Freestyle pilots fly hard, close to concrete and trees, steering by a live picture in goggles. They crash often and repair on the spot. They need a ready-built 5-inch quadcopter that carries an action camera, sends a steady picture and accepts common spares.

It works outdoors at 0 to 40 °C, in dust and wet grass. The buyer supplies the battery and action camera. The maker builds small model aircraft. Its sheet-cutting room cannot extract conductive dust, and its moulding shop cannot fill hard plastic thinner than 1 mm.

| Need | Target or limit |
|---|---|
| Volume | 3,000 a year |
| Works cost, parts and labour | under €240 |
| Flying mass with battery and action camera | under 900 g |
| Size, propellers turning, without battery or action camera | 340 wide × 300 long × 75 mm high |
| Full-throttle thrust | 18 N from each rotor |
| Battery | six cells, 22.2 V nominal, 260 g, XT60 plug, 20 mm strap |
| Battery load | 10 g in a pull-out |
| Action camera | 160 g, two-finger foot with M5 bolt |
| Pilot's camera | 20 mm wide, M2 side screws; tilts 10 to 40° up |
| Video unit | 30.5 × 32.5 × 14.5 mm, M1.6 on a 25.5 mm square |
| Spares and accessories | motors: M3 on a 16 mm circle; flight board: 20 mm square; top accessories: M3 on a 32 mm square |
| Field repair | a broken arm changed with hand tools, no soldering |

---

The loads come first. If the empty craft weighs 410 g, then 410 + 260 + 160 = 830 g flies, or 8.1 N. Four rotors at 18 N give 72 N, almost nine times the weight. The battery presses on its support with 0.26 × 9.81 × 10 = 26 N in a pull-out. Each arm must carry 18 N at its tip.

**Where the blades can turn**

A 5-inch propeller of 64.8 mm radius sweeps almost 130 mm. To keep the craft low I let the blades turn level with the top plate, so they have to pass beside the body. The body is about 40 mm wide there.

A square layout with 156 mm sides has the same diagonal as my rectangle, but each disc would come within 78 - 64.8 = 13 mm of the centreline and cut the plate. A 175 mm square clears the body, but is 305 mm long against the limit of 300. I place the motors 175 mm apart across and 135 mm apart lengthwise. The swept outline is 305 × 265 mm. Front and rear discs clear each other by 5.4 mm, and the body by about 3 mm in plan.

**An arm that breaks alone**

A bottom plate with the arms cut in one piece has fewer joints, but one broken arm then means stripping the whole craft. I make four separate arms and clamp them between the bottom plate and thin braces below. Each arm has a main strut to a middle standoff and a thinner stay to a nose or tail standoff, which stops it from swinging. One M3 × 16 screw at each root passes through brace, arm and plate into the standoff, with 5.5 mm of thread. Changing an arm takes two root screws and three motor screws. The wire cover peels off, and the motor stays on its leads.

The flat parts are routed, because at 3,000 a year outlines in sheet need no tools of their own. The frame is carbon fibre laminate: 6 mm arms, 2.5 mm plates, 2 mm braces. The cutting room cannot extract its dust, so an outside cutter routes these parts and delivers them ready to fit. The main strut is 8 mm wide, and 4.8 mm remains beside its root hole. If it carries the whole moment without help from the stay, the stress is 18 × 78.8 / (4.8 × 6² / 6) = 49 MPa, about a tenth of what the laminate bears in bending along its fibres.

Stiffness decides this choice. The maker could cut phenolic laminate itself, but with 8 GPa the strut alone would give 7 N/mm, and the tip would rise about 2.5 mm at full thrust. Carbon with fibres along the strut has about 50 GPa, which gives 44 N/mm and a rise of 0.4 mm. I keep live parts off the plates, since carbon conducts. One arm outline, turned over, serves both hands, which helps the cost.

**Torque, amperes and a thin rotor**

At 31,500 rpm I expect 18 N for 38 A. A motor of 1,750 rpm/V gives 5.5 mN m per ampere, so the propeller takes 0.21 N m. A stator 22 mm across and 7 mm high gives 0.17 N m rated and 0.22 peak. One 5 mm high would peak near 0.22 × 5 / 7 = 0.16 N m and fall short. Full throttle is thus a burst rating.

The stator, magnets and 684 bearings are bought. The base is turned and milled from 6061, the bell from 7075. A steel ring 1.2 mm thick carries the flux behind fourteen magnets and backs the bell's skirt, which is only about 0.5 mm thick near the rim. The 42CrMo4 shaft is solid at the top bearing, where a 3.99 mm journal has a section modulus of 6.2 mm³. At 750 MPa it yields at 4.7 N m, or 245 N at its tip, 19.1 mm higher. Thrust passes through the shaft's end screw, a washer, an O-ring and the lower bearing into a shoulder of the base.

Propellers are bought in polycarbonate, from a moulder who can fill thin blades. These stay at least 0.7 mm thick through the middle half of the chord, where the maker's own moulding shop would need 1 mm. TPU bumpers wrap the arm ends and share the motor screws, on whose heads the craft stands.

**Three bays under one lid**

The video unit takes the rear bay, the two control boards the middle, and the receiver and battery leads the front. Separate speed controllers on the arms would cool well, but every broken arm would endanger one. I use one four-channel board under the flight controller, both on soft grommets. Their M2 screws end 17.5 mm above the bottom plate, so 19.5 mm standoffs leave 2 mm under the lid.

The XT60 socket stands on a moulded PA6 seat over an anti-spark board. The socket is bonded to the seat, so the plug does not pull on the solder joints alone. Its PA6 holder thins to 0.93 mm beside the screw holes, too thin for the moulding shop, so these must move outward. Two 12 AWG leads run from this board to the speed controller. The lid has an opening that passes over the socket, so it lifts off without unsoldering. The battery lies on the lid with its strap through two slots.

Three 20 AWG leads follow each main strut under a clear cover and go behind the standoff to the controller's corner. The cover is sawn from extruded polycarbonate channel, which saves a mould. An eight-way lead joins the boards, and a six-way lead feeds the video unit. The antenna leans aft from a TPU holder on the rear standoffs.

The pilot's camera hangs between two 2 mm cheeks in silicone dampers. A rigid bracket would be simpler, but would pass motor vibration into the picture. Slots in the dampers give the tilt. The action camera sits on a TPU mount with three lugs, held on the 32 mm square.

**Building and opening it**

Motors, boards, camera cage and socket unit are built aside. The speed controller, flight controller and anti-spark board are first to get a conformal coating, not in the model yet, with plugs, solder pads and barometer masked. Each joint soldered later is brushed with the same coating before it is covered. Stack screws, video unit and tray go on the bottom plate first, while its underside is open. Then come arms, braces and standoffs, bumpers and motors, the boards, camera and tail. The socket leads are soldered with the lid off, and the propellers go on last. To open the craft, the owner removes six countersunk screws, the two front mount screws and the two socket screws.

**What holds and what does not**

- Volume: to be tested in production. The routed parts need no tools of their own, and each mould serves 3,000 to 6,000 parts a year.
- Cost: not costed; parts and labour must be priced against the €240. The single arm outline, routed sheet and sawn covers serve it; carbon cut outside and bought propellers work against it.
- Flying mass: not shown. 830 g against 900 g rests on an assumed 410 g for the empty craft, which must be weighed.
- Size: met, 305 × 265 × 65 mm against 340 × 300 × 75 mm, the height being at the antenna's tip.
- Thrust: to be tested. Blades thick enough for the maker's own shop could cost up to a fifth of the 18 N, which would leave 14.4 N. I therefore buy propellers with thinner blades, probably at a higher price, and the test is to be made with those.
- Battery: met for voltage (25.2 V full, 35 V capacitors), plug type and strap (23 mm slots). The plug carries 60 A steadily, while four motors at full throttle draw 4 × 38 = 152 A, so that is for short bursts, to be limited by the plug's heating, still unmeasured. There is no fuse; pulling the battery isolates the craft.
- Battery load: met. A 26 N load midway between standoffs 50 mm apart gives 26 × 50 / 4 / (18.2 × 2.5² / 6) = 17 MPa in the lid between its windows, about a thirtieth of its strength.
- Action camera: the foot fits (3.2 mm gaps, 5.2 mm bore); carrying 160 g on soft lugs is to be tested for shake.
- Pilot's camera: met, 10 to 40°, with about 0.5 mm to the lower cross post at 10°. Friction holds the angle, to an estimated 8 N at the lens, so a knock can shift it; if measurement confirms this, the dampers need more squeeze.
- Video unit: met, on a 25.5 mm square with 19.5 - 14.5 = 5 mm above it.
- Spares and accessories: met on all three patterns (16 mm circle, 20 and 32 mm squares).
- Field repair: met by layout, five screws and no soldering; the cover needs fresh tape.
- Heat, dust and wet grass: to be tested. The bearings have shields, but the windings and boards are open. With no fuse, water on a board could start a fire, so all three boards are to get a conformal coating, though it makes later soldering slower. The hazard stays open until coated boards have run wet.

The main weakness is shake in the arms. With about 50 g at its tip and the strut alone to hold it, I estimate that an arm rings at 150 Hz. In phenolic it would ring at 60 Hz, low enough to trouble the flight control. But the rotors turn at about 175 Hz in a hover, which is near enough to excite the arm, so its frequency must be worked out with the stay, the strut resized to keep clear of hover, and the shake tested before the craft is released. The flux ring works close to saturation, and the shaft's seat in the bell is short; the field and the seat's grip must be worked out. The speed controller's heat in bursts still has to be measured. The receiver is buried in the body and serves only as a close-range second link.

design.py (build123d, millimetres) builds the pieces and their assembly, and ends with product, the parts list, where each made piece names the folder of its shop programs. Its other words: bodies: what moves as one, the first standing still; joins: how the copies of a body hold; joints: a tree, each at 0 in the pose drawn; holds_by: the pair that keeps a setting, or hand, or load; cables: drawn only; order: each copy with the way it comes from, and how far; show: about six seconds of the product at work; carries: the load of its use; yearly: how many are made in a year; spec: the ratings, loads, sizes and flows of such a product; drives: what moves each axis; tools: tool points with their payload; balances: it walks, flies, swims or balances. Part 1 of 2:

FILE: design.py
"""Five-inch 6S freestyle quadcopter with truss arms. x to its right, y forward, z up."""

from math import atan2, cos, degrees, hypot, radians, sin, tan

from build123d import *


# ---- Frame plan
MOTOR_X, MOTOR_Y = 87.5, 67.5
MID_POST = (25, 19.5)
END_POST = (16, MOTOR_Y)
CORNERS = [(-1, 1), (1, 1), (1, -1), (-1, -1)]  # front left, front right, rear right, rear left
SIDES = (-1, 1)
M3_CLEAR, M2_CLEAR = 3.2, 2.2
SINK_D = 6  # DIN 7991 M3 head
WINDOW_R = 0.8

# ---- Frame heights; the craft stands on its motor screws
BUTTON_HEAD = {3: (5.7, 1.65, 2), 2.5: (4.7, 1.4, 1.5), 2: (3.5, 1.3, 1.3)}  # diameter, height, key
BUMPER_FLOOR, BUMPER_WALL = 1.5, 1.1
BRACE_T, ARM_T, PLATE_T, POST_L = 2, 6, 2.5, 19.5
Z_BUMPER = BUTTON_HEAD[3][1]
Z_ARM = Z_BUMPER + BUMPER_FLOOR
Z_BRACE = Z_ARM - BRACE_T
Z_MOTOR = Z_ARM + ARM_T
Z_DECK = Z_MOTOR + PLATE_T
Z_CEILING = Z_DECK + POST_L
Z_TOP = Z_CEILING + PLATE_T
POST_D, POST_THREAD, POST_EDGE = 5, 7.5, 0.3

# ---- Arm, about the motor's axis with x outward along the main strut
ARM_ANGLE = degrees(atan2(MOTOR_Y - MID_POST[1], MOTOR_X - MID_POST[0]))
ARM_L = hypot(MOTOR_X - MID_POST[0], MOTOR_Y - MID_POST[1])
STRUT_W, STAY_W, ROOT_TAIL = 8, 7, 5.5
FORK_X = -41.5
STAY_END = ((END_POST[0] - MOTOR_X) * cos(radians(ARM_ANGLE)), (MOTOR_X - END_POST[0]) * sin(radians(ARM_ANGLE)))
PRONG_L, PRONG_HALF, PRONG_TAPER = 25, 7.5, 11.5
ARM_CORNER_R = 1.3
FOOT_R, FOOT_SCREWS = 8, (-45, 45, 135)  # motor foot: M3 on a 16 circle
SHAFT_ROOM_D = 6.5  # room for the shaft's end screw
BUMPER_END = -15.5
COVER_L, COVER_W, COVER_H, COVER_WALL, COVER_BEVEL, COVER_X = 44, 8, 4.2, 0.8, 1.8, -64.5

# ---- Plate outlines and windows, right half: x, y, corner radius
TOP_OUTLINE = [(0, -68.3, 45), (19.6, -72, 3.6), (20.2, -42, 110), (29, -19.5, 3.6), (18, 0, 30), (29, 19.5, 3.6),
               (17.3, 41, 70), (19.9, 71.2, 3.5), (10, 71.2, 4), (0, 68.5, 20)]
TOP_CENTRE_WINDOWS = [
    [(0, -25.2, 3), (7.2, -32.6, WINDOW_R), (7.2, -16, 8), (0, -9.2, 1)],
    [(0, 9, 1), (11.8, 18.2, 1), (11.2, 20.6, 1), (8.1, 20.6, 1), (8.1, 29.5, WINDOW_R)],  # lifts off over the socket
    [(0, -34, 0.4), (5.2, -39.6, 0.75), (6.4, -38.4, 0.75), (0, -31.4, WINDOW_R)]]
TOP_SIDE_WINDOWS = [
    [(3.3, -2, WINDOW_R), (7.3, -5.6, WINDOW_R), (7.3, 5.6, WINDOW_R), (3.3, 2, WINDOW_R)],
    [(13.8, -20.3, 1), (13.8, -46.5, 1), (16.2, -46.5, 1), (17.8, -36, 30), (21.7, -26, 1)]]
STRAP_X, STRAP_SLOT = 15.3, (23, 3)  # for 20 mm webbing
OVAL_VENT_Y, OVAL_VENT = -46.5, (13, 7)
SLIT_VENT_Y, SLIT_VENT_PITCH, SLIT_VENT = -57.5, 2.8, (13, 1.6)
BOTTOM_OUTLINE = [(19.7, -71.3, 3.7), (20.2, -44, 100), (29.8, -19.5, 4.2), (21.5, 0, 36), (29.8, 19.5, 4.2), (20.2, 44, 100),
                  (19.7, 70, 10), (16, 84, 2), (10.3, 84, 1.5), (8, 76.2, 8)]
BOTTOM_CENTRE_WINDOWS = [
    [(0, 6.2, 1), (14.9, 21, 1), (0, 35.8, 1)], [(0, -35.8, 1), (14.9, -21, 1), (0, -6.2, 1)],
    [(0, 48.3, 1), (10, 58.3, 1), (10, 63, 1)], [(14.7, -63, 1), (0, -48.3, 1)]]
BAY_WINDOW = [(6, 42, 1), (21.8, 26.6, WINDOW_R), (17.2, 41, 50), (15.6, 51.6, WINDOW_R)]
WAIST_WINDOW = [(7.2, 0, 1), (20.2, -10.6, WINDOW_R), (19.2, 0, 40), (20.2, 10.6, WINDOW_R)]
BRACE_OUTLINE = [(0, -17.2, 100), (31.6, -25, 4.3), (22.3, 0, 40), (31.6, 25, 4.3), (0, 17.2, 100)]
BRACE_END_WINDOW = [(0, 5.2, 1), (11, 13.6, WINDOW_R), (-11, 13.6, WINDOW_R)]
END_BRACE_W = 7.8
BAY_Y = 42
STACK_SQUARE, VIDEO_SQUARE, WIDE_SQUARE = 20, 25.5, 30.5  # the three usual equipment patterns
TRAY_CLEAR = 2.4

# ---- Camera cage: y from the craft's middle, z above the bottom plate
CHEEK_T, CHEEK_X, CHEEK_BACK = 2, 11.5, 63
CHEEK_TAB, CHEEK_TOP_TAB, TAB_H, TAB_PLAY = (73.2, 79), (CHEEK_BACK, 66), 2.3, 0.06
CHEEK_NIP = 0.04  # each plate nips the cheeks by so much when it is screwed down on the standoffs
CHEEK_NOSE = [(83.5, 0, 3), (88, 2.4, 14), (96.3, 2.6, 3), (98.2, 18, 22), (88.5, 29.3, 14), (78.8, 32.3, 2.8), (72, 20.6, 0)]
CHEEK_WINDOW = [(67.5, 4.2, WINDOW_R), (76.2, 4.2, WINDOW_R), (67.5, 11, WINDOW_R)]
CROSS_POSTS = [(80.2, 28.5), (93.4, 5.8)]
CROSS_POST_D, CROSS_POST_THREAD, CROSS_POST_EDGE = 3.4, 5.5, 0.15
CAMERA_AT, CAMERA_TILT, TILT_RANGE = (85, 15.4), 22, (10, 40)  # from just above the lower cross post to the ends of the dampers' slots
CAMERA_W, CAMERA_H, CAMERA_BACK, CAMERA_FRONT, CAMERA_SCREW_R = 20, 19, 10, 3, 3
LENS_D, LENS_FRONT, GUARD_D, GUARD_FROM, PETAL_W, PETAL_FRONT = 13, 10, 19.4, 8.4, 9.5, 12.2
DAMPER_R, DAMPER_STEP, DAMPER_LIP = 5.6, 6.6, 1
DAMPER_NIP, DAMPER_SQUEEZE = 0.15, 0.3  # the tilt holds by friction: the cheeks press the lips on the camera, and the screws' heads sink in
DAMPER_SLOT, DAMPER_EYE_D = (3.2, 1.5), 2  # two eyes for other cameras, and the slit between them
CAMERA_SEAM, BEZEL_STEPS = -1.5, ((17, 0.3), (14.6, 0.7))
SEAM = 0.3

# ---- Motor 2207, heights above the arm
LEG_W, LEG_H, LEG_BLEND_R = 5.4, 3.4, 3
GUARD_X, LEAD_SLOT_X, LEAD_SLOT, LEAD_WAY = -11, -7.9, (7, 2.8), (6, 2.2)
HUB_D, COLUMN_D, SHOULDER_D = 12.6, 11, 7.6
BEARING_BORE, BEARING_D, BEARING_W, INNER_RING_D, OUTER_RING_BORE, BALL_D = 4, 9, 4, 5.6, 6, 1.6  # 684ZZ
STATOR_D, STATOR_H, STATOR_Z, TEETH, TOOTH_W, YOKE_D, SHOE_T, SLOT_MOUTH = 22, 7, 6.5, 12, 1.8, 13.2, 0.7, 1.3
COIL_W, COIL_FROM, COIL_TO, COIL_OVER = 3.4, 6.9, 10, 1.1
STATOR_TOP = STATOR_Z + STATOR_H
LOW_BEARING_Z, TOP_BEARING_Z = 1.9, STATOR_TOP - BEARING_W
GLUE_GAP, AIR_GAP, LEAD_IN = 0.04, 0.2, 0.3
POLES, MAGNET_T, MAGNET_H, MAGNET_W, MAGNET_TOP = 14, 1, 8, 4.3, 14
RING_BORE = STATOR_D + 2 * (AIR_GAP + MAGNET_T)
RING_D, RING_H, RING_TOP = 26.8, 8.8, 13.4  # the ring carries the magnets' flux, and backs the bell's thin skirt down to its rim
MOUTH_ANGLE = 30  # the ring's lead-in in the bell, which leaves a land on the rim
POCKET_W, POCKET_END, POCKET_R = MAGNET_W + 0.1, RING_BORE / 2 + 0.8, 1.3  # above the ring; the teeth between the pockets space the magnets
MAGNET_POCKET = [(x, s * POCKET_W / 2, POCKET_R) for x, s in ((8, -1), (POCKET_END, -1), (POCKET_END, 1), (8, 1))]
BELL_SKIRT, BELL_BELLY, BELL_SHOULDER, BELL_CROWN, BELL_RIM = (13.9, 4.5), (14.4, 9.5), (13.6, 14.7), (13, 15.8), (12, 16.5)
BELL_ROOM_D, BELL_CEILING, BELL_DOME_Z = 23.2, 15.1, 17.4
SEAT_D, SEAT_Z = 12.4, 18.3
SPOKE_PAIRS, VENT_FLOOR, VENT_PHASE = 5, 14.9, {-1: 51, 1: 21}
WIDE_VENT = [(6, 0, WINDOW_R), (11.6, -4.6, WINDOW_R), (11.6, 4.6, WINDOW_R)]
NARROW_VENT = [(6.5, -2.4, WINDOW_R), (11.7, -2, WINDOW_R), (11.7, 2, WINDOW_R), (6.5, 2.4, WINDOW_R)]
VENT_NICK = [(10.6, 2.7), (11.8, 3.7)]
CUSHION_CORD, CUSHION_GAP, WASHER_T = 1, 0.8, 0.5
SHAFT_END, SHAFT_TOP = LOW_BEARING_Z - CUSHION_GAP, 32.6
SEAT_BORE, JOURNAL_D = BEARING_D - 0.01, BEARING_BORE - 0.01  # seats N7; the journal slides, so the O-ring sets the preload and the bell pulls off
COLLAR_D, COLLAR_STEP, BELL_BORE, BELL_PRESS, PROP_SHAFT_D = 7.6, 0.5, 5.2, 0.03, 5  # the bell's seat is knurled against the locknut's drag
PRESS_TOP, THREAD_FROM, SHAFT_BORE, END_THREAD = 18, 23.5, 2.05, 5.5
SHAFT_HOLES = (7.5, 7)  # depths from the top and from below: the shaft is solid at the bell and the top bearing

# ---- Propeller 5.1 x 3.5 inch; sections from root to tip: leading edge y and z, trailing edge y and z, thickness
BLADES, PROP_HUB_D, PROP_HUB_H, PROP_BORE = 3, 13.2, 7, 5.1
PROP_R, BLADE_STEP, TIP_CORNER_R = 64.8, 6, 3
BLADE_SECTIONS = [(3.7, 5, -3.6, 1.4, 2.6), (5.7, 6, -4.8, 0.8, 2.2), (6.9, 6.6, -5.6, 0.6, 1.8), (7.2, 6.5, -5.8, 0.7, 1.6),
                  (7, 6.1, -5.6, 0.9, 1.4), (6.5, 5.6, -5.2, 1.2, 1.2), (5.8, 5, -4.8, 1.5, 1), (5, 4.4, -4.5, 1.7, 0.9),
                  (4.2, 3.9, -4.2, 1.8, 0.8), (3.3, 3.5, -4, 1.8, 0.8), (2, 3.1, -3.8, 1.8, 0.8)]
BLADE = [(PROP_R - (len(BLADE_SECTIONS) - k) * BLADE_STEP, *row) for k, row in enumerate(BLADE_SECTIONS, 1)]
AEROFOIL = [(0.07, 0.7), (0.25, 0.98), (0.5, 0.94), (0.75, 0.8)]  # share of the chord from the nose, share of the thickness
LEAST_BLADE, BLADE_TAIL = 0.7, (0.6, 0.5)
CAMBER, ROOT_BLEND_R = 0.04, 1.2
HUB_CORE_R, HUB_CORE_D, HUB_CORE_DEPTH = 4.6, 1.8, 4.5  # cored from below
GATE_R, GATE_POCKET = 4.5, (2.4, 2, 0.5)  # mouth, floor, depth: the gate's vestige stays below the nut's flange
NUT_FLANGE_D, NUT_AF, NUT_H = 11.8, 8, 5.8

# ---- Action camera mount, about the middle of its 32 x 32 pattern; lugs to the usual three-lug standard
DRAFT, PIN_DRAFT = 1, 0.6
MOUNT_SQUARE, MOUNT_T, PEDESTAL_H = 32, 2.5, 2
MOUNT_Y = END_POST[1] - MOUNT_SQUARE / 2
MOUNT_OUTLINE = [(0, -16.5, 30), (19.4, -19.8, 3.3), (19.4, -13.5, 2.5), (10.5, -5, 11), (19.6, 6.5, 4), (19.8, 19.8, 3.4),
                 (10.5, 19.8, 2), (8.5, 10, 8)]
PEDESTAL = [(12.2, -15, 1.5), (11.6, -3, 6), (17.8, 6, 1.5), (17.8, 12, 1), (10.2, 12, 1), (8, 9.4, 6)]
PEDESTAL_TOP = [(10.4, -14, 0.6), (10.2, -2, 6), (15.4, 5, 0.6), (15.4, 7, 0.5), (11, 7, 1), (8, 6, 6)]  # a ramp in front, bevels at the sides
LUG_Y, LUG_Z, LUG_R, LUG_FOOT, LUG_BORE = -4.3, 8.7, 7, 9.4, 5.2
LUGS_W, LUG_T, LUG_GAP, FINGER_R = 20, 3, 3.2, 7.7
MOUNT_NUT = (3, 4.2, (4.3, 2), (5.5, 1.5))  # for the rear pair of screws: thread, hole, knurled shank, head
LUG_SPOT_D, LUG_SPOT_DEPTH = 10.5, {-1: 0.6, 1: 0.3}
LUG_NUT = (7.7, 4)  # the soft pocket grips an ISO 4032 M5 nut of 8 across

# ---- Battery socket (XT60) and its holder
SOCKET_Y, SOCKET_W, SOCKET_D, SOCKET_H, SOCKET_KEY, SOCKET_WALL, SOCKET_DEPTH = 25, 15.8, 8.1, 15.5, 2.6, 0.8, 8
PIN_PITCH, PIN_D, PIN_COLLAR_D, PIN_TAIL_D = 7.2, 3.5, 4.2, 2.7
HOLDER_W, HOLDER_D, HOLDER_H, HOLDER_EAR, HOLDER_EAR_D, HOLDER_LIP = 20, 12.8, 9.6, (10.3, 1), 5.4, (16, 1.6, 1.5)
HOLDER_PLAY, BOARD_T = 0.2, 1.6
SEAT_T, SEAT_WALL, SEAT_RELIEF = 1.5, 1.3, (5.4, 0.5)  # carries the socket, and covers its board against the carbon, which conducts
Z_SPARK = Z_CEILING - SEAT_T - BOARD_T
SPARK_OUTLINE = [(14.5, -5, 2), (14.5, 5, 1), (12.6, 6.9, 1), (12.6, 19, 2), (10.5, 22, 2), (10.5, 29.5, 2)]  # anti-spark board
BOARD_NUT = (2, 3.7, (3.8, 1.5), (5.5, 1.5))  # thread, hole, knurled shank, head
LEAD_D, LEAD_X, LEAD_HOLE, SPARK_LEAD_Y = 4, 6.1, 2.8, 25  # 12 AWG; the leads lie on open pads, which plated holes tie to the planes

# ---- Tail holder and antenna, about the middle between the rear standoffs
SLEEVE_R, TAIL_BULGE, TAIL_RIDGE, TAIL_RIDGE_W, TAIL_WALL, TAIL_ROOM_W = 3.7, 8.2, (8.6, 12.2), 26, 2, 24.4
TAIL_BLEND_R = 2.5
ANTENNA_RISE, ANTENNA_UP_SLOPE, ANTENNA_SCREW_X = 40, 5.3, 6
TAIL_SHOULDER = TAIL_BULGE - (POST_L - TAIL_RIDGE[1]) * tan(radians(ANTENNA_RISE))
ANTENNA_FOOT = Location((0, ANTENNA_UP_SLOPE * sin(radians(ANTENNA_RISE)) - TAIL_BULGE,
                         TAIL_RIDGE[1] + ANTENNA_UP_SLOPE * cos(radians(ANTENNA_RISE))), (90 - ANTENNA_RISE, 0, 0))
FERRULE_D, FERRULE_L, STEM_D, NECK_Z, HEAD_Z, HEAD_D, ANTENNA_L = 5.5, 6.3, 3.4, 26.5, 30.5, 16.8, 47.8
FERRULE_FLUTE, HEAD_NOTCH = (1.2, 1.4), (4.6, 1.8, 1.1)
ANTENNA_FLANGE = (16.4, 4.6, 4)  # behind the wall

# ---- Stack, video module and receiver
NUT_M2_H, NYLON_T, GROMMET_D, GROMMET_HOLE, GROMMET_LOW, GROMMET_HIGH, SPACER_D, SPACER_L = 1.6, 0.3, 5, 4, 1, 2, 3, 4
GROMMET_H = GROMMET_LOW + BOARD_T + GROMMET_HIGH
Z_ESC = Z_DECK + NUT_M2_H + NYLON_T + GROMMET_LOW
Z_FC = Z_ESC + GROMMET_H + SPACER_L
ESC_OUTLINE = [(6.5, -17, 1), (11.5, -19.6, 1), (18, -12.2, 1), (15.2, -7, 2), (15.2, 7, 2), (18, 12.2, 1), (11.5, 19.6, 1),
               (9, 18.5, 1), (9, 24.7, 1.5)]
ESC_LEAD_Y, PHASE_PAD, PHASE_PITCH, PHASE_ANGLE, PHASE_HOLE = 21.3, (13.4, 14.6), 2.7, 131, 1.4
FC_SIZE, FC_CORNER_R = (27, 28), 3
CAPACITOR_D, CAPACITOR_L, CAPACITOR_Y = 8, 10, 20.5
CAPACITOR_PITCH, CAPACITOR_WIRE, CAPACITOR_HOLE = 3.5, 0.6, 0.8
BULK_L, BULK_Y, BULK_PAD_Y, BULK_BED = 16, 26, 22.5, 0.3  # a second can, bedded in the tray between the battery leads
PLUG_H, PLUG_L, PLUG_PITCH = 2.9, 5.5, 1  # JST SH
ESC_PLUG_Y, FC_PLUG_Y = -14.8, 11.8
VIDEO_SIZE, VIDEO_FOOT, VIDEO_LID = (30.5, 32.5, 14.5), (6, 1.3), 1.3
VIDEO_VENTS, VIDEO_VENT_PITCH, VIDEO_VENT_ROWS, VIDEO_VENT = 8, 2.3, (4.4, 9.8), (4.2, 0.9, 0.5)
TRAY_W, TRAY_FOOT_D, TRAY_FOOT_H, TRAY_H, TRAY_WALL, TRAY_PILOT = 31, 5, 3.5, 4.6, 1.4, 1.6
TRAY_GATE = 18  # way for the leads through the rear wall
TRAY_GUSSET, TRAY_GUSSET_X = (9, 3.2, 1.4), 14  # length, height, thickness
Z_TRAY = Z_DECK + TRAY_FOOT_H
Z_BULK = Z_TRAY + TRAY_WALL - BULK_BED + CAPACITOR_D / 2
RECEIVER_SIZE, RECEIVER_Y = (18, 12, 4.6), 48.5

UP = (Align.CENTER, Align.CENTER, Align.MIN)
DOWN = (Align.CENTER, Align.CENTER, Align.MAX)


# ---- Sketch helpers
def outline(corners, grow=0.0):
    """The face inside anticlockwise corners (x, y, radius), offset outward by grow."""
    points, bends = [Vector(x, y) for x, y, _ in corners], []
    for k, (point, (_, _, radius)) in enumerate(zip(points, corners)):
        into, out = (point - points[k - 1]).normalized(), (points[(k + 1) % len(points)] - point).normalized()
        turn = atan2(into.cross(out).Z, into.dot(out))
        outward = (into + out).normalized().cross(Vector(0, 0, 1))
        apex, way = point + outward * (grow / cos(turn / 2)), 1 if turn > 0 else -1
        radius = radius + way * grow if radius else 0
        reach, rise = radius * tan(abs(turn) / 2), radius * (1 / cos(turn / 2) - 1)
        bends.append((apex - into * reach, apex - outward * (way * rise), apex + out * reach, radius))
    edges = []
    for before, (start, middle, end, radius) in zip(bends[-1:] + bends, bends):
        edges.append(Edge.make_line(before[2], start))
        if radius:
            edges.append(Edge.make_three_point_arc(start, middle, end))
    return Face(Wire(edges))


def both_halves(right):
    return right + [(-x, y, r) for x, y, r in reversed(right) if x]


def flipped(corners, sx=1, sy=1):
    return [(sx * x, sy * y, r) for x, y, r in corners][::sx * sy]


def box_corners(width, depth, radius):
    return both_halves([(width / 2, -depth / 2, radius), (width / 2, depth / 2, radius)])


def drafted(corners, z0, z1, grow=0.0, draft=DRAFT):
    """A prism that has its outline at z0 and narrows toward z1 (widens, if the draft is negative)."""
    ends = [(z0, grow), (z1, grow - abs(z1 - z0) * tan(radians(draft)))]
    return Solid.make_loft([outline(corners, g).outer_wire().moved(Pos(0, 0, z)) for z, g in ends], ruled=True)


def pin_hole(diameter, z0, z1):
    """What a mould's pin leaves: the diameter at z0, and wider toward z1."""
    way, height = (0, 0, 1 if z1 > z0 else -1), abs(z1 - z0)
    return Solid.make_cone(diameter / 2, diameter / 2 + height * tan(radians(PIN_DRAFT)), height, Plane((0, 0, z0), z_dir=way))


def turned(x, y, angle):
    return x * cos(radians(angle)) - y * sin(radians(angle)), x * sin(radians(angle)) + y * cos(radians(angle))


def four(x, y, middle=0):
    return [(sx * x, middle + sy * y) for sx, sy in CORNERS]


def square(side, middle=0):
    return four(side / 2, side / 2, middle)


def half_section(*points):
    """The closed profile (radius, z) of a turned piece."""
    with BuildSketch(Plane.XZ) as section:
        Polygon(*points, align=None)
    return section.sketch


POSTS = four(*MID_POST) + four(*END_POST)
SUNK_TOP_POSTS = POSTS[:4] + POSTS[6:]
MOUNT_SCREWS = square(MOUNT_SQUARE, MOUNT_Y)
MOUNT_POSTS, MOUNT_NUTS = MOUNT_SCREWS[:2], MOUNT_SCREWS[2:]
HOLDER_EARS = [(s * HOLDER_EAR[0], HOLDER_EAR[1]) for s in SIDES]
HOLDER_SCREWS = [(x, SOCKET_Y + y) for x, y in HOLDER_EARS]
SOCKET_PINS = [(s * PIN_PITCH / 2, 0) for s in SIDES]  # minus, plus
SPARK_LEADS, ESC_LEADS = ([(s * LEAD_X, y) for s in SIDES] for y in (SPARK_LEAD_Y, ESC_LEAD_Y))  # plus, minus
CAPACITOR_PADS = [(0, CAPACITOR_Y + s * CAPACITOR_PITCH / 2) for s in SIDES]
PHASE_PADS = [tuple(Vector(PHASE_PAD) + Vector(turned(k * PHASE_PITCH, 0, PHASE_ANGLE)))[:2] for k in (-1, 0, 1)]


# ---- Carbon frame
def arm_head(end):
    """The motor end, anticlockwise from the strut at x = end: two prongs and the lobe round the inner screw."""
    slope = tan(radians(PRONG_TAPER))
    tip, notch = PRONG_HALF - PRONG_L * slope, PRONG_HALF / (1 + slope) / cos(radians(45))
    blend = (notch - STRUT_W / 2) / tan(radians(45 - PRONG_TAPER))
    prongs = [[(*turned(PRONG_L, s * tip, angle), 2.8) for s in SIDES] for angle in (-45, 45)]
    return [(end, -STRUT_W / 2, 0), (-blend, -STRUT_W / 2, 20), *prongs[0], (notch, 0, ARM_CORNER_R), *prongs[1],
            (0, notch, ARM_CORNER_R), (-6.2, 13.4, 5), (-12.6, 9, 5), (-11.9, STRUT_W / 2, ARM_CORNER_R), (end, STRUT_W / 2, 0)]


def make_arm():
    lean = degrees(atan2(STAY_END[1], STAY_END[0] - FORK_X))
    crotch = [FORK_X + STRUT_W / 2 / tan(radians(lean)) + s * STAY_W / 2 / sin(radians(lean)) for s in SIDES]
    stay_tip = [tuple(Vector(STAY_END) + Vector(turned(STAY_W / 2, s * STAY_W / 2, lean)))[:2] for s in SIDES]
    root = -ARM_L - ROOT_TAIL
    corners = [*arm_head(0)[1:-1], (crotch[1], STRUT_W / 2, 10), *[(*p, STAY_W / 2 - 0.1) for p in stay_tip],
               (crotch[0], STRUT_W / 2, ARM_CORNER_R), (root, STRUT_W / 2, 2.5), (root, -STRUT_W / 2, 2.5)]
    with BuildPart() as arm:
        with BuildSketch():
            add(outline(corners))
            with Locations((-ARM_L, 0), STAY_END, *[turned(FOOT_R, 0, angle) for angle in FOOT_SCREWS]):
                Circle(M3_CLEAR / 2, mode=Mode.SUBTRACT)
            Circle(SHAFT_ROOM_D / 2, mode=Mode.SUBTRACT)
        extrude(amount=ARM_T)
    return arm.part


def tab_slots(tab):
    """Slots for the cheeks' tabs, with the corners relieved for the cutter."""
    length, width = tab[1] - tab[0] + TAB_PLAY, CHEEK_T + TAB_PLAY
    with BuildSketch() as slots:
        with Locations(*[(s * (CHEEK_X + CHEEK_T / 2), sum(tab) / 2) for s in SIDES]):
            Rectangle(width, length)
            with GridLocations(0, length - 2 * WINDOW_R, 1, 2):
                SlotCenterToCenter(width, 2 * WINDOW_R)
    return slots.sketch


def make_top_plate():
    with BuildPart() as plate:
        with BuildSketch():
            add(outline(both_halves(TOP_OUTLINE)))
            for window in [*map(both_halves, TOP_CENTRE_WINDOWS), *(flipped(w, s) for w in TOP_SIDE_WINDOWS for s in SIDES)]:
                add(outline(window), mode=Mode.SUBTRACT)
            with GridLocations(2 * STRAP_X, 0, 2, 1):
                SlotOverall(*STRAP_SLOT, rotation=90, mode=Mode.SUBTRACT)
            with Locations((0, OVAL_VENT_Y)):
                SlotOverall(*OVAL_VENT, mode=Mode.SUBTRACT)
            with Locations((0, SLIT_VENT_Y)), GridLocations(0, SLIT_VENT_PITCH, 1, 3):
                SlotOverall(*SLIT_VENT, mode=Mode.SUBTRACT)
            with Locations((0, sum(CHEEK_TOP_TAB) / 2)), GridLocations(2 * CHEEK_X + CHEEK_T, 0, 2, 1):
                SlotCenterToCenter(CHEEK_TOP_TAB[1] - CHEEK_TOP_TAB[0], CHEEK_T + TAB_PLAY, rotation=90, mode=Mode.SUBTRACT)
            for diameter, places in ((M3_CLEAR, MOUNT_POSTS), (MOUNT_NUT[1], MOUNT_NUTS), (M2_CLEAR, HOLDER_SCREWS)):
                with Locations(*places):
                    Circle(diameter / 2, mode=Mode.SUBTRACT)
        extrude(amount=PLATE_T)
        with Locations(*[(x, y, PLATE_T) for x, y in SUNK_TOP_POSTS]):
            CounterSinkHole(M3_CLEAR / 2, SINK_D / 2, counter_sink_angle=90)
    return plate.part


def make_bottom_plate():
    bays = (-BAY_Y, BAY_Y)
    holes = {M3_CLEAR: POSTS + square(WIDE_SQUARE),
             TRAY_CLEAR: square(VIDEO_SQUARE, BAY_Y),
             M2_CLEAR: square(STACK_SQUARE) + square(VIDEO_SQUARE) + [p for y in bays for s in (STACK_SQUARE, WIDE_SQUARE) for p in square(s, y)],
             1.8: square(VIDEO_SQUARE, -BAY_Y)}
    with BuildPart() as plate:
        with BuildSketch():
            add(outline(both_halves(BOTTOM_OUTLINE)))
            for window in [*map(both_halves, BOTTOM_CENTRE_WINDOWS), *(flipped(BAY_WINDOW, *c) for c in CORNERS),
                           *(flipped(WAIST_WINDOW, s) for s in SIDES)]:
                add(outline(window), mode=Mode.SUBTRACT)
            add(tab_slots(CHEEK_TAB), mode=Mode.SUBTRACT)
            for diameter, places in holes.items():
                with Locations(*places):
                    Circle(diameter / 2, mode=Mode.SUBTRACT)
        extrude(amount=PLATE_T)
    return plate.part


def make_centre_brace():
    """Countersunk side up; it is fitted the other way round."""
    with BuildPart() as brace:
        with BuildSketch():
            add(outline(both_halves(BRACE_OUTLINE)))
            for side in SIDES:
                add(outline(flipped(WAIST_WINDOW, side)), mode=Mode.SUBTRACT)
                add(outline(flipped(BRACE_END_WINDOW, 1, side)), mode=Mode.SUBTRACT)
        extrude(amount=BRACE_T)
        with Locations(*[(x, y, BRACE_T) for x, y in four(*MID_POST)]):
            CounterSinkHole(M3_CLEAR / 2, SINK_D / 2, counter_sink_angle=90)
    return brace.part


def make_end_brace():
    with BuildPart() as brace:
        with BuildSketch():
            SlotCenterToCenter(2 * END_POST[0], END_BRACE_W)
        extrude(amount=BRACE_T)
        with Locations(*[(s * END_POST[0], 0, BRACE_T) for s in SIDES]):
            CounterSinkHole(M3_CLEAR / 2, SINK_D / 2, counter_sink_angle=90)
    return brace.part


def damper_shape(grow=0.0):
    """Two lobes along -x, the first about the camera's pivot."""
    with BuildSketch() as lobes:
        with Locations((0, 0), (-DAMPER_STEP, 0)):
            Circle(DAMPER_R + grow)
        fillet([v for v in lobes.vertices() if abs(v.X + DAMPER_STEP / 2) < 0.01], 2 - grow)
    return lobes.sketch


def make_cheek():
    """Drawn flat: x forward from the craft's middle, y up from the bottom plate."""
    (back, front), top = CHEEK_TAB, CHEEK_TOP_TAB[1]
    throat, shoulder = CHEEK_NOSE[-1][0], POST_L + CHEEK_NIP
    corners = [(CHEEK_BACK, -CHEEK_NIP, 0.5), (back, -CHEEK_NIP, 0), (back, -TAB_H, 0.4), (front, -TAB_H, 0.4), (front, 0, 0), *CHEEK_NOSE,
               (throat, shoulder, 0), (top, shoulder, 0), (top, POST_L + TAB_H, 0.4), (CHEEK_BACK, POST_L + TAB_H, 0.4)]
    with BuildPart() as cheek:
        with BuildSketch():
            add(outline(corners))
            with Locations((back - WINDOW_R, 0), (front + WINDOW_R, 0), (top + WINDOW_R, POST_L), (throat - WINDOW_R, POST_L)):
                Circle(WINDOW_R, mode=Mode.SUBTRACT)  # cutter reliefs at the tabs
            add(outline(CHEEK_WINDOW), mode=Mode.SUBTRACT)
            with Locations(Location(CAMERA_AT, CAMERA_TILT)):
                add(damper_shape(), mode=Mode.SUBTRACT)
            with Locations(*CROSS_POSTS):
                Circle(M2_CLEAR / 2, mode=Mode.SUBTRACT)
        extrude(amount=CHEEK_T)
    return cheek.part


def tapped_post(diameter, length, thread, core, depth, edge):
    with BuildPart() as post:
        Cylinder(diameter / 2, length, align=UP)
        chamfer(post.edges().filter_by(GeomType.CIRCLE), edge)
        Cylinder(core / 2, length, align=UP, mode=Mode.SUBTRACT)
        with Locations((0, 0, 0), (0, 0, length - depth)):
            Cylinder(thread / 2, depth, align=UP, mode=Mode.SUBTRACT)
    return post.part


def make_standoff():
    return tapped_post(POST_D, POST_L, 3, 2.5, POST_THREAD, POST_EDGE)


def make_cross_post():
    return tapped_post(CROSS_POST_D, 2 * CHEEK_X, 2, 1.6, CROSS_POST_THREAD, CROSS_POST_EDGE)


# ---- Soft and moulded pieces
def bumper_room(hand):
    return drafted(flipped(arm_head(BUMPER_END - 1), 1, hand), BUMPER_FLOOR, BUMPER_FLOOR + ARM_T, 0.02, -DRAFT)


def bumper(hand):
    with BuildPart() as cup:
        add(drafted(flipped(arm_head(BUMPER_END + BUMPER_WALL), 1, hand), BUMPER_FLOOR + ARM_T, 0, BUMPER_WALL))
        add(bumper_room(hand), mode=Mode.SUBTRACT)
        with Locations(*[turned(FOOT_R, 0, hand * angle) for angle in FOOT_SCREWS]):
            Hole(M3_CLEAR / 2)
    return cup.part


def make_bumper_a():
    """Front right and rear left."""
    return bumper(1)


def make_bumper_b():
    """Front left and rear right: the mirror image."""
    return bumper(-1)


def cover_section():
    half, inner = COVER_W / 2, COVER_W / 2 - COVER_WALL
    bevel = COVER_BEVEL - COVER_WALL * tan(radians(22.5)) * 2 ** 0.5
    ceiling = COVER_H - COVER_WALL
    right = [(inner - bevel, ceiling), (inner, ceiling - bevel), (inner, 0), (half, 0), (half, COVER_H - COVER_BEVEL), (half - COVER_BEVEL, COVER_H)]
    return right + [(-y, z) for y, z in reversed(right)]


def make_wire_cover():
    with BuildPart() as cover:
        with BuildSketch(Plane.YZ):
            Polygon(*cover_section(), align=None)
        extrude(amount=COVER_L)
    return cover.part


def make_damper():
    """The lip lies on z = 0 against the camera, and the plug fills the cheek. Both halves are alike about x."""
    lip = CHEEK_X - CAMERA_W / 2 + DAMPER_NIP
    swing = max(abs(t - CAMERA_TILT) for t in TILT_RANGE)
    with BuildPart() as damper:
        extrude(damper_shape(DAMPER_LIP), lip)
        extrude(damper_shape(), lip + CHEEK_T)
        with BuildSketch():
            for middle in (90, 270):
                SlotArc(Edge.make_circle(CAMERA_SCREW_R, start_angle=middle - swing, end_angle=middle + swing), 2.05)
            with Locations((-DAMPER_STEP, 0)):
                Rectangle(*DAMPER_SLOT)
                with GridLocations(DAMPER_SLOT[0], 0, 2, 1):
                    Circle(DAMPER_EYE_D / 2)
        extrude(amount=lip + CHEEK_T, mode=Mode.SUBTRACT)
    return damper.part


def lug_cuts():
    """What the side cores form: the bolt's bore, the spot faces and the nut's pocket."""
    with BuildPart() as cuts:
        with Locations(Plane.YZ * Pos(LUG_Y, LUG_Z)):
            Cylinder(LUG_BORE / 2, LUGS_W + 2)
        for side in SIDES:
            with Locations(Plane((side * (LUGS_W / 2 - LUG_SPOT_DEPTH[side]), LUG_Y, LUG_Z), (0, 1, 0), (side, 0, 0))):
                Cylinder(LUG_SPOT_D / 2, MOUNT_SQUARE, align=UP)
        with BuildSketch(Plane((LUGS_W / 2 - LUG_NUT[1], LUG_Y, LUG_Z), (0, 1, 0), (1, 0, 0))):
            RegularPolygon(LUG_NUT[0] / 2, 6, major_radius=False)
        extrude(amount=LUG_NUT[1])
    return cuts.part


def make_action_mount():
    deck, top = MOUNT_T + PEDESTAL_H, LUG_Z + LUG_R
    lean = top * tan(radians(DRAFT / 2))
    with BuildPart() as lugs:
        with BuildSketch(Plane.YZ):
            with Locations((LUG_Y, LUG_Z)):
                Circle(LUG_R)
            flank = turned(LUG_R, 0, 22)
            Polygon((LUG_Y - LUG_FOOT, MOUNT_T), (LUG_Y + LUG_FOOT, MOUNT_T), (LUG_Y + flank[0], LUG_Z + flank[1]),
                    (LUG_Y - flank[0], LUG_Z + flank[1]), align=None)
        extrude(amount=LUGS_W, both=True)
        with BuildSketch(Plane.XZ):
            Trapezoid(LUGS_W, top + 1, 90 - DRAFT, align=(Align.CENTER, Align.MIN))
        extrude(amount=MOUNT_SQUARE, both=True, mode=Mode.INTERSECT)
    with BuildPart() as gaps:
        with BuildSketch(Plane.YZ):
            with Locations((LUG_Y, LUG_Z)):
                Circle(FINGER_R)
            with Locations((LUG_Y, deck)):
                Rectangle(3 * LUG_FOOT, top, align=(Align.CENTER, Align.MIN))
        extrude(amount=LUGS_W, both=True)
        with BuildSketch(Plane.XZ), Locations(*[(s * (LUG_T + LUG_GAP) / 2, 0) for s in SIDES]):
            Polygon((-LUG_GAP / 2 + lean / 2, 0), (LUG_GAP / 2 - lean / 2, 0), (LUG_GAP / 2 + lean / 2 + 0.02, top + 1),
                    (-LUG_GAP / 2 - lean / 2 - 0.02, top + 1), align=None)
        extrude(amount=MOUNT_SQUARE, both=True, mode=Mode.INTERSECT)
    with BuildPart() as mount:
        add(drafted(both_halves(MOUNT_OUTLINE), 0, MOUNT_T))
        loft([Pos(0, 0, z) * outline(both_halves(corners)) for z, corners in ((MOUNT_T, PEDESTAL), (deck, PEDESTAL_TOP))], ruled=True)
        add(lugs.part)
        add(gaps.part, mode=Mode.SUBTRACT)
        add(lug_cuts(), mode=Mode.SUBTRACT)
        with Locations(*square(MOUNT_SQUARE)):
            Hole(M3_CLEAR / 2)
    return mount.part


def socket_corners():
    """The XT60 housing. Its two keying bevels, on the left, mark the minus pole; the square end is plus."""
    x, y, key = SOCKET_W / 2, SOCKET_D / 2, SOCKET_KEY
    return [(x, -y, 0.4), (x, y, 0.4), (key - x, y, 1), (-x, y - key, 1), (-x, key - y, 1), (key - x, -y, 1)]


def holder_room():
    return drafted(socket_corners(), HOLDER_H, 0, HOLDER_PLAY, -DRAFT)


def make_socket_holder():
    lip_w, lip_d, lip_h = HOLDER_LIP
    with BuildPart() as holder:
        add(drafted(box_corners(HOLDER_W, HOLDER_D, 2), 0, HOLDER_H))
        with Locations(*HOLDER_EARS):
            Cone(HOLDER_EAR_D / 2, HOLDER_EAR_D / 2 - HOLDER_H * tan(radians(DRAFT)), HOLDER_H, align=UP)
        with Locations((0, lip_d / 2 - HOLDER_D / 2 + 0.2)):
            add(drafted(box_corners(lip_w, lip_d, 0.5), 0, -lip_h))
        add(holder_room(), mode=Mode.SUBTRACT)
        with Locations(*HOLDER_EARS):
            add(pin_hole(M2_CLEAR, 0, HOLDER_H), mode=Mode.SUBTRACT)
    return holder.part


def seat_room():
    """The hollow of the pedestal, the bores for the socket's pins, and the reliefs over the leads' plated holes."""
    with BuildPart() as room:
        add(drafted(box_corners(SOCKET_W - 3 * SEAT_WALL, SOCKET_D - 2 * SEAT_WALL, 2.6), 0, PLATE_T))
        with Locations(*SOCKET_PINS):
            add(pin_hole(PIN_COLLAR_D + 0.1, SEAT_T + PLATE_T, 0))
        with Locations(*SPARK_LEADS):
            add(pin_hole(SEAT_RELIEF[0], SEAT_RELIEF[1], 0))
    return room.part


def make_socket_seat():
    """It lies on the anti-spark board at z = 0; its pedestal rises through the top plate to the socket's foot."""
    with BuildPart() as seat:
        add(drafted(both_halves(SPARK_OUTLINE), 0, SEAT_T))
        add(drafted(socket_corners(), SEAT_T, SEAT_T + PLATE_T))
        add(seat_room(), mode=Mode.SUBTRACT)
        with Locations(*HOLDER_EARS):
            Hole(M2_CLEAR / 2)
    return seat.part


def tail_section(y, width, low, high):
    return Face(Wire.make_polygon([(-width / 2, y, low), (width / 2, y, low), (width / 2, y, high), (-width / 2, y, high)]))


def tail_room():
    """The hollow behind the sloping wall, and the notch that the antenna slides down."""
    rise, depth = 1 / tan(radians(ANTENNA_RISE)), TAIL_BULGE - TAIL_WALL
    under_slope = TAIL_RIDGE[1] + (TAIL_BULGE - TAIL_WALL / cos(radians(ANTENNA_RISE))) * rise
    with BuildPart() as room:
        loft([tail_section(0, TAIL_ROOM_W, 1, under_slope),
              tail_section(-depth, TAIL_ROOM_W - 1, TAIL_RIDGE[0] + 0.8, under_slope - depth * rise)], ruled=True)
        with BuildSketch(Plane(ANTENNA_FOOT)), Locations((0, 5)):
            SlotCenterToCenter(10, FERRULE_D + 0.1, rotation=90)
        extrude(amount=-TAIL_WALL - 1)
    return room.part

def tail_bores():
    """They grip the standoffs at half height, and widen both ways."""
    mouth = POST_D / 2 + POST_L / 2 * tan(radians(DRAFT))
    with BuildPart() as bores, Locations(*[(s * END_POST[0], 0, POST_L / 2) for s in SIDES]):
        Cone(POST_D / 2, mouth, POST_L / 2, align=UP)
        Cone(mouth, POST_D / 2, POST_L / 2, align=DOWN)
    return bores.part


def make_tail_holder(drilled=True):
    width = 2 * (END_POST[0] + SLEEVE_R)
    with BuildPart() as tail:
        loft([tail_section(0, width, 0, POST_L), tail_section(-TAIL_SHOULDER, width, 0, POST_L),
              tail_section(-TAIL_BULGE, TAIL_RIDGE_W, *TAIL_RIDGE)], ruled=True)
        fillet(tail.edges().filter_by(Axis.X).group_by(Axis.Y)[0], TAIL_BLEND_R)
        with Locations(*[(s * END_POST[0], 0) for s in SIDES]):
            Cylinder(SLEEVE_R, POST_L, align=UP)
        add(tail_room(), mode=Mode.SUBTRACT)
        add(tail_bores(), mode=Mode.SUBTRACT)
        if drilled:
            with Locations(*[ANTENNA_FOOT * Pos(s * ANTENNA_SCREW_X, 0) for s in SIDES]):
                Hole(M2_CLEAR / 2, TAIL_WALL + 0.5)
    return tail.part


def tray_pilots():
    with BuildPart() as pilots, Locations(*square(VIDEO_SQUARE)):
        add(pin_hole(TRAY_PILOT, TRAY_H, -TRAY_FOOT_H))
    return pilots.part


def make_receiver_tray():
    """The underside of its floor is z = 0; it stands on four feet."""
    taper = tan(radians(DRAFT))
    with BuildPart() as tray:
        add(drafted(box_corners(TRAY_W, TRAY_W, 2), 0, TRAY_H))
        add(drafted(box_corners(TRAY_W, TRAY_W, 2), TRAY_WALL, TRAY_H, -TRAY_WALL, -DRAFT), mode=Mode.SUBTRACT)
        with Locations((0, -TRAY_W / 2)):
            add(drafted(box_corners(TRAY_GATE, 4 * TRAY_WALL, 0), TRAY_WALL, TRAY_H, draft=-DRAFT), mode=Mode.SUBTRACT)
        with Locations(*square(VIDEO_SQUARE)):
            Cone(TRAY_FOOT_D / 2, TRAY_FOOT_D / 2 - TRAY_H * taper, TRAY_H, align=UP)
            Cone(TRAY_FOOT_D / 2 - 0.4, TRAY_FOOT_D / 2, TRAY_FOOT_H, align=DOWN)
        reach, drop, thick = TRAY_GUSSET
        with BuildSketch(*[Plane.YZ.offset(s * TRAY_GUSSET_X) for s in SIDES]):
            for end in SIDES:
                foot = end * VIDEO_SQUARE / 2
                Polygon(*[(foot, 0), (foot - end * reach, 0), (foot, -drop)][::end], align=None)
        extrude(amount=thick / 2, both=True)
        with Locations(Plane.XZ * Pos(0, Z_BULK - Z_TRAY, BAY_Y - BULK_Y - BULK_L)):  # bed of the bulk capacitor
            Cylinder((CAPACITOR_D + GLUE_GAP) / 2, BULK_L, align=UP, mode=Mode.SUBTRACT)
        add(tray_pilots(), mode=Mode.SUBTRACT)
    return tray.part


# ---- Motor
def base_plan():
    """Four legs, and between the inner two the guard that bridges the leads."""
    reach, half, crotch = FOOT_R + LEG_W / 2, LEG_W / 2, LEG_W / 2 / sin(radians(45))
    tip = lambda angle: [(*turned(reach, s * half, angle), half - 0.1) for s in SIDES]
    hollow = lambda angle: (*turned(crotch + 2, 0, angle), LEG_BLEND_R)
    heel = turned(reach, -half, 135)
    return [*tip(-45), hollow(0), *tip(45), hollow(90), (*heel, half - 0.1), (GUARD_X, 4.6, 3), (GUARD_X, -4.6, 3),
            (heel[0], -heel[1], half - 0.1), hollow(-90)]


def make_motor_base():
    seat, web = SEAT_BORE / 2, SHOULDER_D / 2
    with BuildPart() as base:
        extrude(outline(base_plan()), LEG_H)
        Cylinder(HUB_D / 2, STATOR_Z, align=UP)
        Cylinder(COLUMN_D / 2, STATOR_TOP, align=UP)
        chamfer(base.edges().sort_by(Axis.Z)[-1], LEAD_IN)
        revolve(half_section((0, 0), (seat + LEAD_IN, 0), (seat, LEAD_IN), (seat, LOW_BEARING_Z + BEARING_W), (web, LOW_BEARING_Z + BEARING_W),
                             (web, TOP_BEARING_Z), (seat, TOP_BEARING_Z), (seat, STATOR_TOP - LEAD_IN), (seat + LEAD_IN, STATOR_TOP),
                             (0, STATOR_TOP)), mode=Mode.SUBTRACT)
        with PolarLocations(FOOT_R, 4, 45):
            Cylinder(3 / 2, LEG_H, align=UP, mode=Mode.SUBTRACT)
        with BuildSketch(), Locations((LEAD_SLOT_X, 0)):
            SlotOverall(*LEAD_SLOT, rotation=90)
        extrude(amount=LEG_H, mode=Mode.SUBTRACT)
        with Locations((LEAD_SLOT_X, 0)):
            Box(5, *LEAD_WAY, align=(Align.MAX, Align.CENTER, Align.MIN), mode=Mode.SUBTRACT)
    return base.part


def make_bell():
    seat, bore = (RING_D + GLUE_GAP) / 2, BELL_BORE / 2
    with BuildPart() as bell:
        with BuildSketch(Plane.XZ):
            with BuildLine():
                ThreePointArc(BELL_SKIRT, BELL_BELLY, BELL_SHOULDER)
                ThreePointArc(BELL_SHOULDER, BELL_CROWN, BELL_RIM)
                Polyline(BELL_RIM, (SEAT_D / 2, BELL_DOME_Z), (SEAT_D / 2, SEAT_Z), (bore, SEAT_Z), (bore, BELL_CEILING + LEAD_IN),
                         (bore + LEAD_IN, BELL_CEILING), (BELL_ROOM_D / 2, BELL_CEILING), (BELL_ROOM_D / 2, RING_TOP), (seat, RING_TOP),
                         (seat, BELL_SKIRT[1] + LEAD_IN), (seat + LEAD_IN * tan(radians(MOUTH_ANGLE)), BELL_SKIRT[1]), BELL_SKIRT)
            make_face()
        revolve()
        with BuildSketch(Plane.XY.offset(RING_TOP)), PolarLocations(0, POLES):
            add(outline(MAGNET_POCKET))
        extrude(amount=MAGNET_TOP - RING_TOP, mode=Mode.SUBTRACT)
        with BuildSketch(Plane.XY.offset(VENT_FLOOR)):
            with PolarLocations(0, SPOKE_PAIRS):
                add(outline(WIDE_VENT))
                for side in SIDES:
                    start, end = (Vector(x, side * y) for x, y in VENT_NICK)
                    SlotCenterPoint((start + end) / 2, end, 2 * WINDOW_R)
            with PolarLocations(0, SPOKE_PAIRS, 180 / SPOKE_PAIRS):
                add(outline(NARROW_VENT))
        extrude(amount=SEAT_Z, mode=Mode.SUBTRACT)
    return bell.part


def make_flux_ring():
    with BuildPart() as ring:
        Cylinder(RING_D / 2, RING_H, align=UP)
        chamfer(ring.edges().sort_by(Axis.Z)[-1], LEAD_IN)
        Hole(RING_BORE / 2)
    return ring.part


def make_shaft():
    journal, press, prop = JOURNAL_D / 2, (BELL_BORE + BELL_PRESS) / 2, PROP_SHAFT_D / 2
    with BuildPart() as shaft:
        revolve(half_section((0, SHAFT_END), (journal - 0.2, SHAFT_END), (journal, SHAFT_END + 0.2), (journal, STATOR_TOP),
                             (INNER_RING_D / 2, STATOR_TOP), (INNER_RING_D / 2, STATOR_TOP + COLLAR_STEP),
                             (COLLAR_D / 2, STATOR_TOP + COLLAR_STEP), (COLLAR_D / 2, BELL_CEILING), (press, BELL_CEILING),
                             (press, PRESS_TOP - LEAD_IN), (prop, PRESS_TOP), (prop, SHAFT_TOP - 0.5), (prop - 0.5, SHAFT_TOP), (0, SHAFT_TOP)))
        for z, depth, way in ((SHAFT_TOP, SHAFT_HOLES[0], -1), (SHAFT_END, SHAFT_HOLES[1], 1)):
            drill = SHAFT_BORE / 2
            revolve(half_section((0, z), (drill, z), (drill, z + way * (depth - drill * tan(radians(20)))), (0, z + way * depth)), mode=Mode.SUBTRACT)
        with Locations((0, 0, SHAFT_END)):
            Cylinder(2.5 / 2, END_THREAD, align=UP, mode=Mode.SUBTRACT)
    return shaft.part


def make_stator_core():
    with BuildPart() as core:
        with BuildSketch():
            Circle(STATOR_D / 2)
            Circle(STATOR_D / 2 - SHOE_T, mode=Mode.SUBTRACT)
            with PolarLocations(STATOR_D / 2, TEETH, 180 / TEETH):
                Rectangle(3 * SHOE_T, SLOT_MOUTH, mode=Mode.SUBTRACT)
            with PolarLocations(0, TEETH):
                Rectangle((STATOR_D - SHOE_T) / 2, TOOTH_W, align=(Align.MIN, Align.CENTER))
            Circle(YOKE_D / 2)
            Circle((COLUMN_D + GLUE_GAP) / 2, mode=Mode.SUBTRACT)
        extrude(amount=STATOR_H)
    return core.part


def make_winding():
    """Twelve coils, their jumpers under the yoke, and the sleeved tails that go down to the leads."""
    with BuildPart() as coil:
        with BuildSketch(Plane.YZ.offset(COIL_FROM)), Locations((0, STATOR_H / 2)):
            RectangleRounded(COIL_W, STATOR_H + 2 * COIL_OVER, 1.2)
            Rectangle(TOOTH_W, STATOR_H, mode=Mode.SUBTRACT)
        extrude(amount=COIL_TO - COIL_FROM)
    with BuildPart() as winding:
        with PolarLocations(0, TEETH):
            add(coil.part)
        revolve(half_section((COIL_FROM - 0.3, -0.9), (COIL_FROM + 0.5, -0.9), (COIL_FROM + 0.5, -0.3), (COIL_FROM - 0.3, -0.3)))
        with BuildSketch(Plane.XY.offset(0.2 - STATOR_Z)), Locations((LEAD_SLOT_X + 0.3, 0)):
            SlotOverall(LEAD_SLOT[0] - 1.2, 1.6, rotation=90)
        extrude(amount=STATOR_Z - 0.7)
    return winding.part


def make_magnet():
    with BuildPart() as magnet:
        with BuildSketch():
            Circle((RING_BORE - GLUE_GAP) / 2)
            Circle(RING_BORE / 2 - MAGNET_T, mode=Mode.SUBTRACT)
            Rectangle(RING_BORE, MAGNET_W, align=(Align.MIN, Align.CENTER), mode=Mode.INTERSECT)
        extrude(amount=MAGNET_H)
    return magnet.part


# ---- Propellers
def camber_point(row, hand, share):
    """The point of a section's camber line at a share of the chord from its nose."""
    radius, lead_y, lead_z, trail_y, trail_z, _ = row
    lead, trail = Vector(radius, hand * lead_y, lead_z), Vector(radius, hand * trail_y, trail_z)
    return lead + (trail - lead) * share + Vector(0, 0, 4 * CAMBER * share * (1 - share) * (lead - trail).length)


def blade_section(row, hand):
    chord = camber_point(row, hand, 0) - camber_point(row, hand, 1)
    half = Vector(hand, 0, 0).cross(chord.normalized()) / 2
    nose, *body = [(share, thick * row[-1]) for share, thick in AEROFOIL]
    back = [nose, *((share, max(thick, LEAST_BLADE)) for share, thick in body), (1 - BLADE_TAIL[0] / chord.length, max(BLADE_TAIL[1], 0.55 * row[-1]))]
    around = [(0, 0), *back, (1, 0), *((share, -thick) for share, thick in reversed(back))]
    points = [camber_point(row, hand, share) + half * thick for share, thick in around]
    return Wire([Edge.make_spline(points, periodic=True, parameters=list(range(len(points) + 1)))])


def gate_pocket():
    mouth, floor, depth = GATE_POCKET
    return Solid.make_cone(mouth / 2, floor / 2, depth, Plane((GATE_R, 0, PROP_HUB_H), z_dir=(0, 0, -1)))


def propeller(hand):
    tip_lead, tip_trail, taper = BLADE[-1][1], BLADE[-1][3], PROP_HUB_H * tan(radians(DRAFT))
    plan = [(0, -20, 0), (PROP_R - 4, tip_trail - 4, 0), (PROP_R - 0.1, tip_trail + 0.5, 1), (PROP_R - 0.6, tip_lead - 1.5, TIP_CORNER_R),
            (PROP_R - 9, tip_lead + 6, 0), (0, 20, 0)]
    with BuildPart() as blade:
        add(Solid.make_loft([blade_section(row, hand) for row in BLADE]))
        extrude(outline(flipped(plan, 1, hand)), 2 * PROP_HUB_H, dir=(0, 0, 1), mode=Mode.INTERSECT)  # rounds the tip
    with BuildPart() as prop:
        with Locations(Location((0, 0, PROP_HUB_H / 2), 180 / BLADES)):  # the hub, overlong so that the root blends can run out at its faces
            Cone(PROP_HUB_D / 2 + taper / 2, PROP_HUB_D / 2 - 1.5 * taper, 2 * PROP_HUB_H)
        with PolarLocations(0, BLADES):
            add(blade.part)
        fillet([root for root in prop.edges().filter_by(GeomType.BSPLINE) if (root @ 0.5).length < PROP_HUB_D], ROOT_BLEND_R)
        Cylinder(PROP_R + 1, PROP_HUB_H, align=UP, mode=Mode.INTERSECT)
        add(pin_hole(PROP_BORE, PROP_HUB_H, 0), mode=Mode.SUBTRACT)
        with PolarLocations(HUB_CORE_R, 2 * BLADES, 30):
            Cone(HUB_CORE_D / 2, HUB_CORE_D / 2 - 0.1, HUB_CORE_DEPTH, align=UP, mode=Mode.SUBTRACT)
        add(gate_pocket(), mode=Mode.SUBTRACT)
    return prop.part


def make_propeller_ccw():
    return propeller(1)


def make_propeller_cw():
    return propeller(-1)


# ---- Circuit boards, bare
def bare_board(corners, holes):
    with BuildPart() as board:
        with BuildSketch():
            add(outline(corners))
            for diameter, places in holes:
                with Locations(*places):
                    Circle(diameter / 2, mode=Mode.SUBTRACT)
        extrude(amount=BOARD_T)
    return board.part


def make_speed_controller():
    return bare_board(both_halves(ESC_OUTLINE), [(GROMMET_HOLE, square(STACK_SQUARE)), (LEAD_HOLE, ESC_LEADS),
                                                 (PHASE_HOLE, [place for pad in PHASE_PADS for place in four(*pad)]), (CAPACITOR_HOLE, CAPACITOR_PADS)])


def make_flight_controller():
    return bare_board(box_corners(*FC_SIZE, FC_CORNER_R), [(GROMMET_HOLE, square(STACK_SQUARE))])


def make_anti_spark_board():
    return bare_board(both_halves(SPARK_OUTLINE), [(BOARD_NUT[1], HOLDER_EARS), (LEAD_HOLE, SOCKET_PINS + SPARK_LEADS)])


# ---- Bought units
def make_camera():
    """Looking along +y, about its tilt axis."""
    lens = Plane((0, 0, 0), (1, 0, 0), (0, 1, 0))
    with BuildPart() as camera:
        with BuildSketch(lens.offset(-CAMERA_BACK)) as body:
            Rectangle(CAMERA_W, CAMERA_H)
            chamfer(body.vertices(), 2.8)
        extrude(amount=CAMERA_BACK + CAMERA_FRONT)
        with BuildSketch(lens.offset(CAMERA_SEAM)):  # joint of the case's halves
            Rectangle(CAMERA_W, CAMERA_H)
            offset(body.sketch_local, -SEAM, mode=Mode.SUBTRACT)
        extrude(amount=SEAM, mode=Mode.SUBTRACT)
        for diameter, start, end in ((18.4, CAMERA_FRONT, 4.6), (17.2, 4.6, GUARD_FROM), (GUARD_D, GUARD_FROM, LENS_FRONT)):
            with Locations(lens.offset(start)):
                Cylinder(diameter / 2, end - start, align=UP)
        with Locations(lens.offset(LENS_FRONT)):
            for diameter, depth in (*BEZEL_STEPS, (LENS_D, 1.5)):
                Cylinder(diameter / 2, depth, align=DOWN, mode=Mode.SUBTRACT)
        with BuildPart(mode=Mode.ADD):  # two petals guard the lens
            with Locations(lens.offset(GUARD_FROM + 0.2)):
                Cone(GUARD_D / 2 + 0.2, GUARD_D / 2 + 0.7, PETAL_FRONT - GUARD_FROM - 0.2, align=UP)
                Cylinder(GUARD_D / 2 - 1.4, PETAL_FRONT, align=UP, mode=Mode.SUBTRACT)
            with BuildSketch(), Locations((0, GUARD_FROM)):
                Trapezoid(PETAL_W + 1.5, PETAL_FRONT - GUARD_FROM, 68, align=(Align.CENTER, Align.MIN))
            extrude(amount=GUARD_D, both=True, mode=Mode.INTERSECT)
        with Locations((0, -CAMERA_BACK, -4)):
            Box(7, 1.2, 5, align=(Align.CENTER, Align.MAX, Align.CENTER))  # cable cover
        with Locations(*[Plane((s * CAMERA_W / 2, 0, z * CAMERA_SCREW_R), z_dir=(s, 0, 0)) for s, z in CORNERS]):
            Cylinder(2 / 2, 3.5, align=DOWN, mode=Mode.SUBTRACT)
    return camera.part


def make_lens():
    with BuildPart() as lens:
        with BuildSketch(Plane.XZ):
            with BuildLine():
                Polyline((0, 2), (0, 0), (LENS_D / 2, 0), (LENS_D / 2, 1), (LENS_D / 2 - 1.5, 1))
                ThreePointArc((LENS_D / 2 - 1.5, 1), (2.5, 1.75), (0, 2))
            make_face()
        revolve()
    return lens.part


def make_video_module():
    width, length, height = VIDEO_SIZE
    foot, relief = VIDEO_FOOT
    with BuildPart() as module:
        with BuildSketch() as plan:
            RectangleRounded(width, length, 1.5)
        extrude(amount=height)
        chamfer(module.edges().group_by(Axis.Z)[-1], 0.4)
        with BuildSketch(Plane.XY.offset(height - VIDEO_LID)):  # joint of the lid
            Rectangle(width, length)
            offset(plan.sketch, -SEAM, mode=Mode.SUBTRACT)
        extrude(amount=-SEAM, mode=Mode.SUBTRACT)
        Box(width, length - 2 * foot, relief, align=UP, mode=Mode.SUBTRACT)
        with Locations((0, 0, height)):
            Box(width - 7, length - 11, 0.4, align=DOWN, mode=Mode.SUBTRACT)
        for side in SIDES:
            with BuildSketch(Plane.YZ.offset(side * width / 2)):
                with Locations(*[(k - 0.3, z) for k, z in enumerate(VIDEO_VENT_ROWS)]), GridLocations(VIDEO_VENT_PITCH, 0, VIDEO_VENTS, 1):
                    SlotOverall(*VIDEO_VENT[:2], rotation=48)
                for y, z, diameter in ((-9.3, 11, 1.7), (-10.7, 9, 1.1)):  # link button and lamp
                    with Locations((y, z)):
                        Circle(diameter / 2)
            extrude(amount=VIDEO_VENT[2], both=True, mode=Mode.SUBTRACT)
        with Locations(*square(VIDEO_SQUARE)):
            Cylinder(1.6 / 2, 3.5, align=UP, mode=Mode.SUBTRACT)
    return module.part


def make_antenna():
    """z = 0 is the outer face of the tail holder."""
    ferrule, stem, head = FERRULE_D / 2, STEM_D / 2, HEAD_D / 2
    with BuildPart() as antenna:
        revolve(half_section((0, -TAIL_WALL), (ferrule, -TAIL_WALL), (ferrule, FERRULE_L), (stem, FERRULE_L), (stem, NECK_Z), (2.6, NECK_Z),
                             (3, HEAD_Z - 1.6), (4.6, HEAD_Z), (head - 0.6, HEAD_Z), (head, HEAD_Z + 0.6), (head - 0.3, ANTENNA_L - 0.4),
                             (head - 0.7, ANTENNA_L), (0, ANTENNA_L)))
        with BuildSketch(*[Plane((s * head, 0, ANTENNA_L), (0, 0, 1), (s, 0, 0)) for s in SIDES]):
            SlotOverall(2 * HEAD_NOTCH[0], HEAD_NOTCH[1])
        extrude(amount=-HEAD_NOTCH[2], mode=Mode.SUBTRACT)
        with PolarLocations(ferrule, 4):
            Box(FERRULE_FLUTE[1], FERRULE_FLUTE[0], FERRULE_L, align=UP, mode=Mode.SUBTRACT)
        with BuildSketch(Plane.XY.offset(-TAIL_WALL)):
            SlotOverall(*ANTENNA_FLANGE[:2])
            with GridLocations(2 * ANTENNA_SCREW_X, 0, 2, 1):
                Circle(2 / 2, mode=Mode.SUBTRACT)
        extrude(amount=-ANTENNA_FLANGE[2])
    return antenna.part
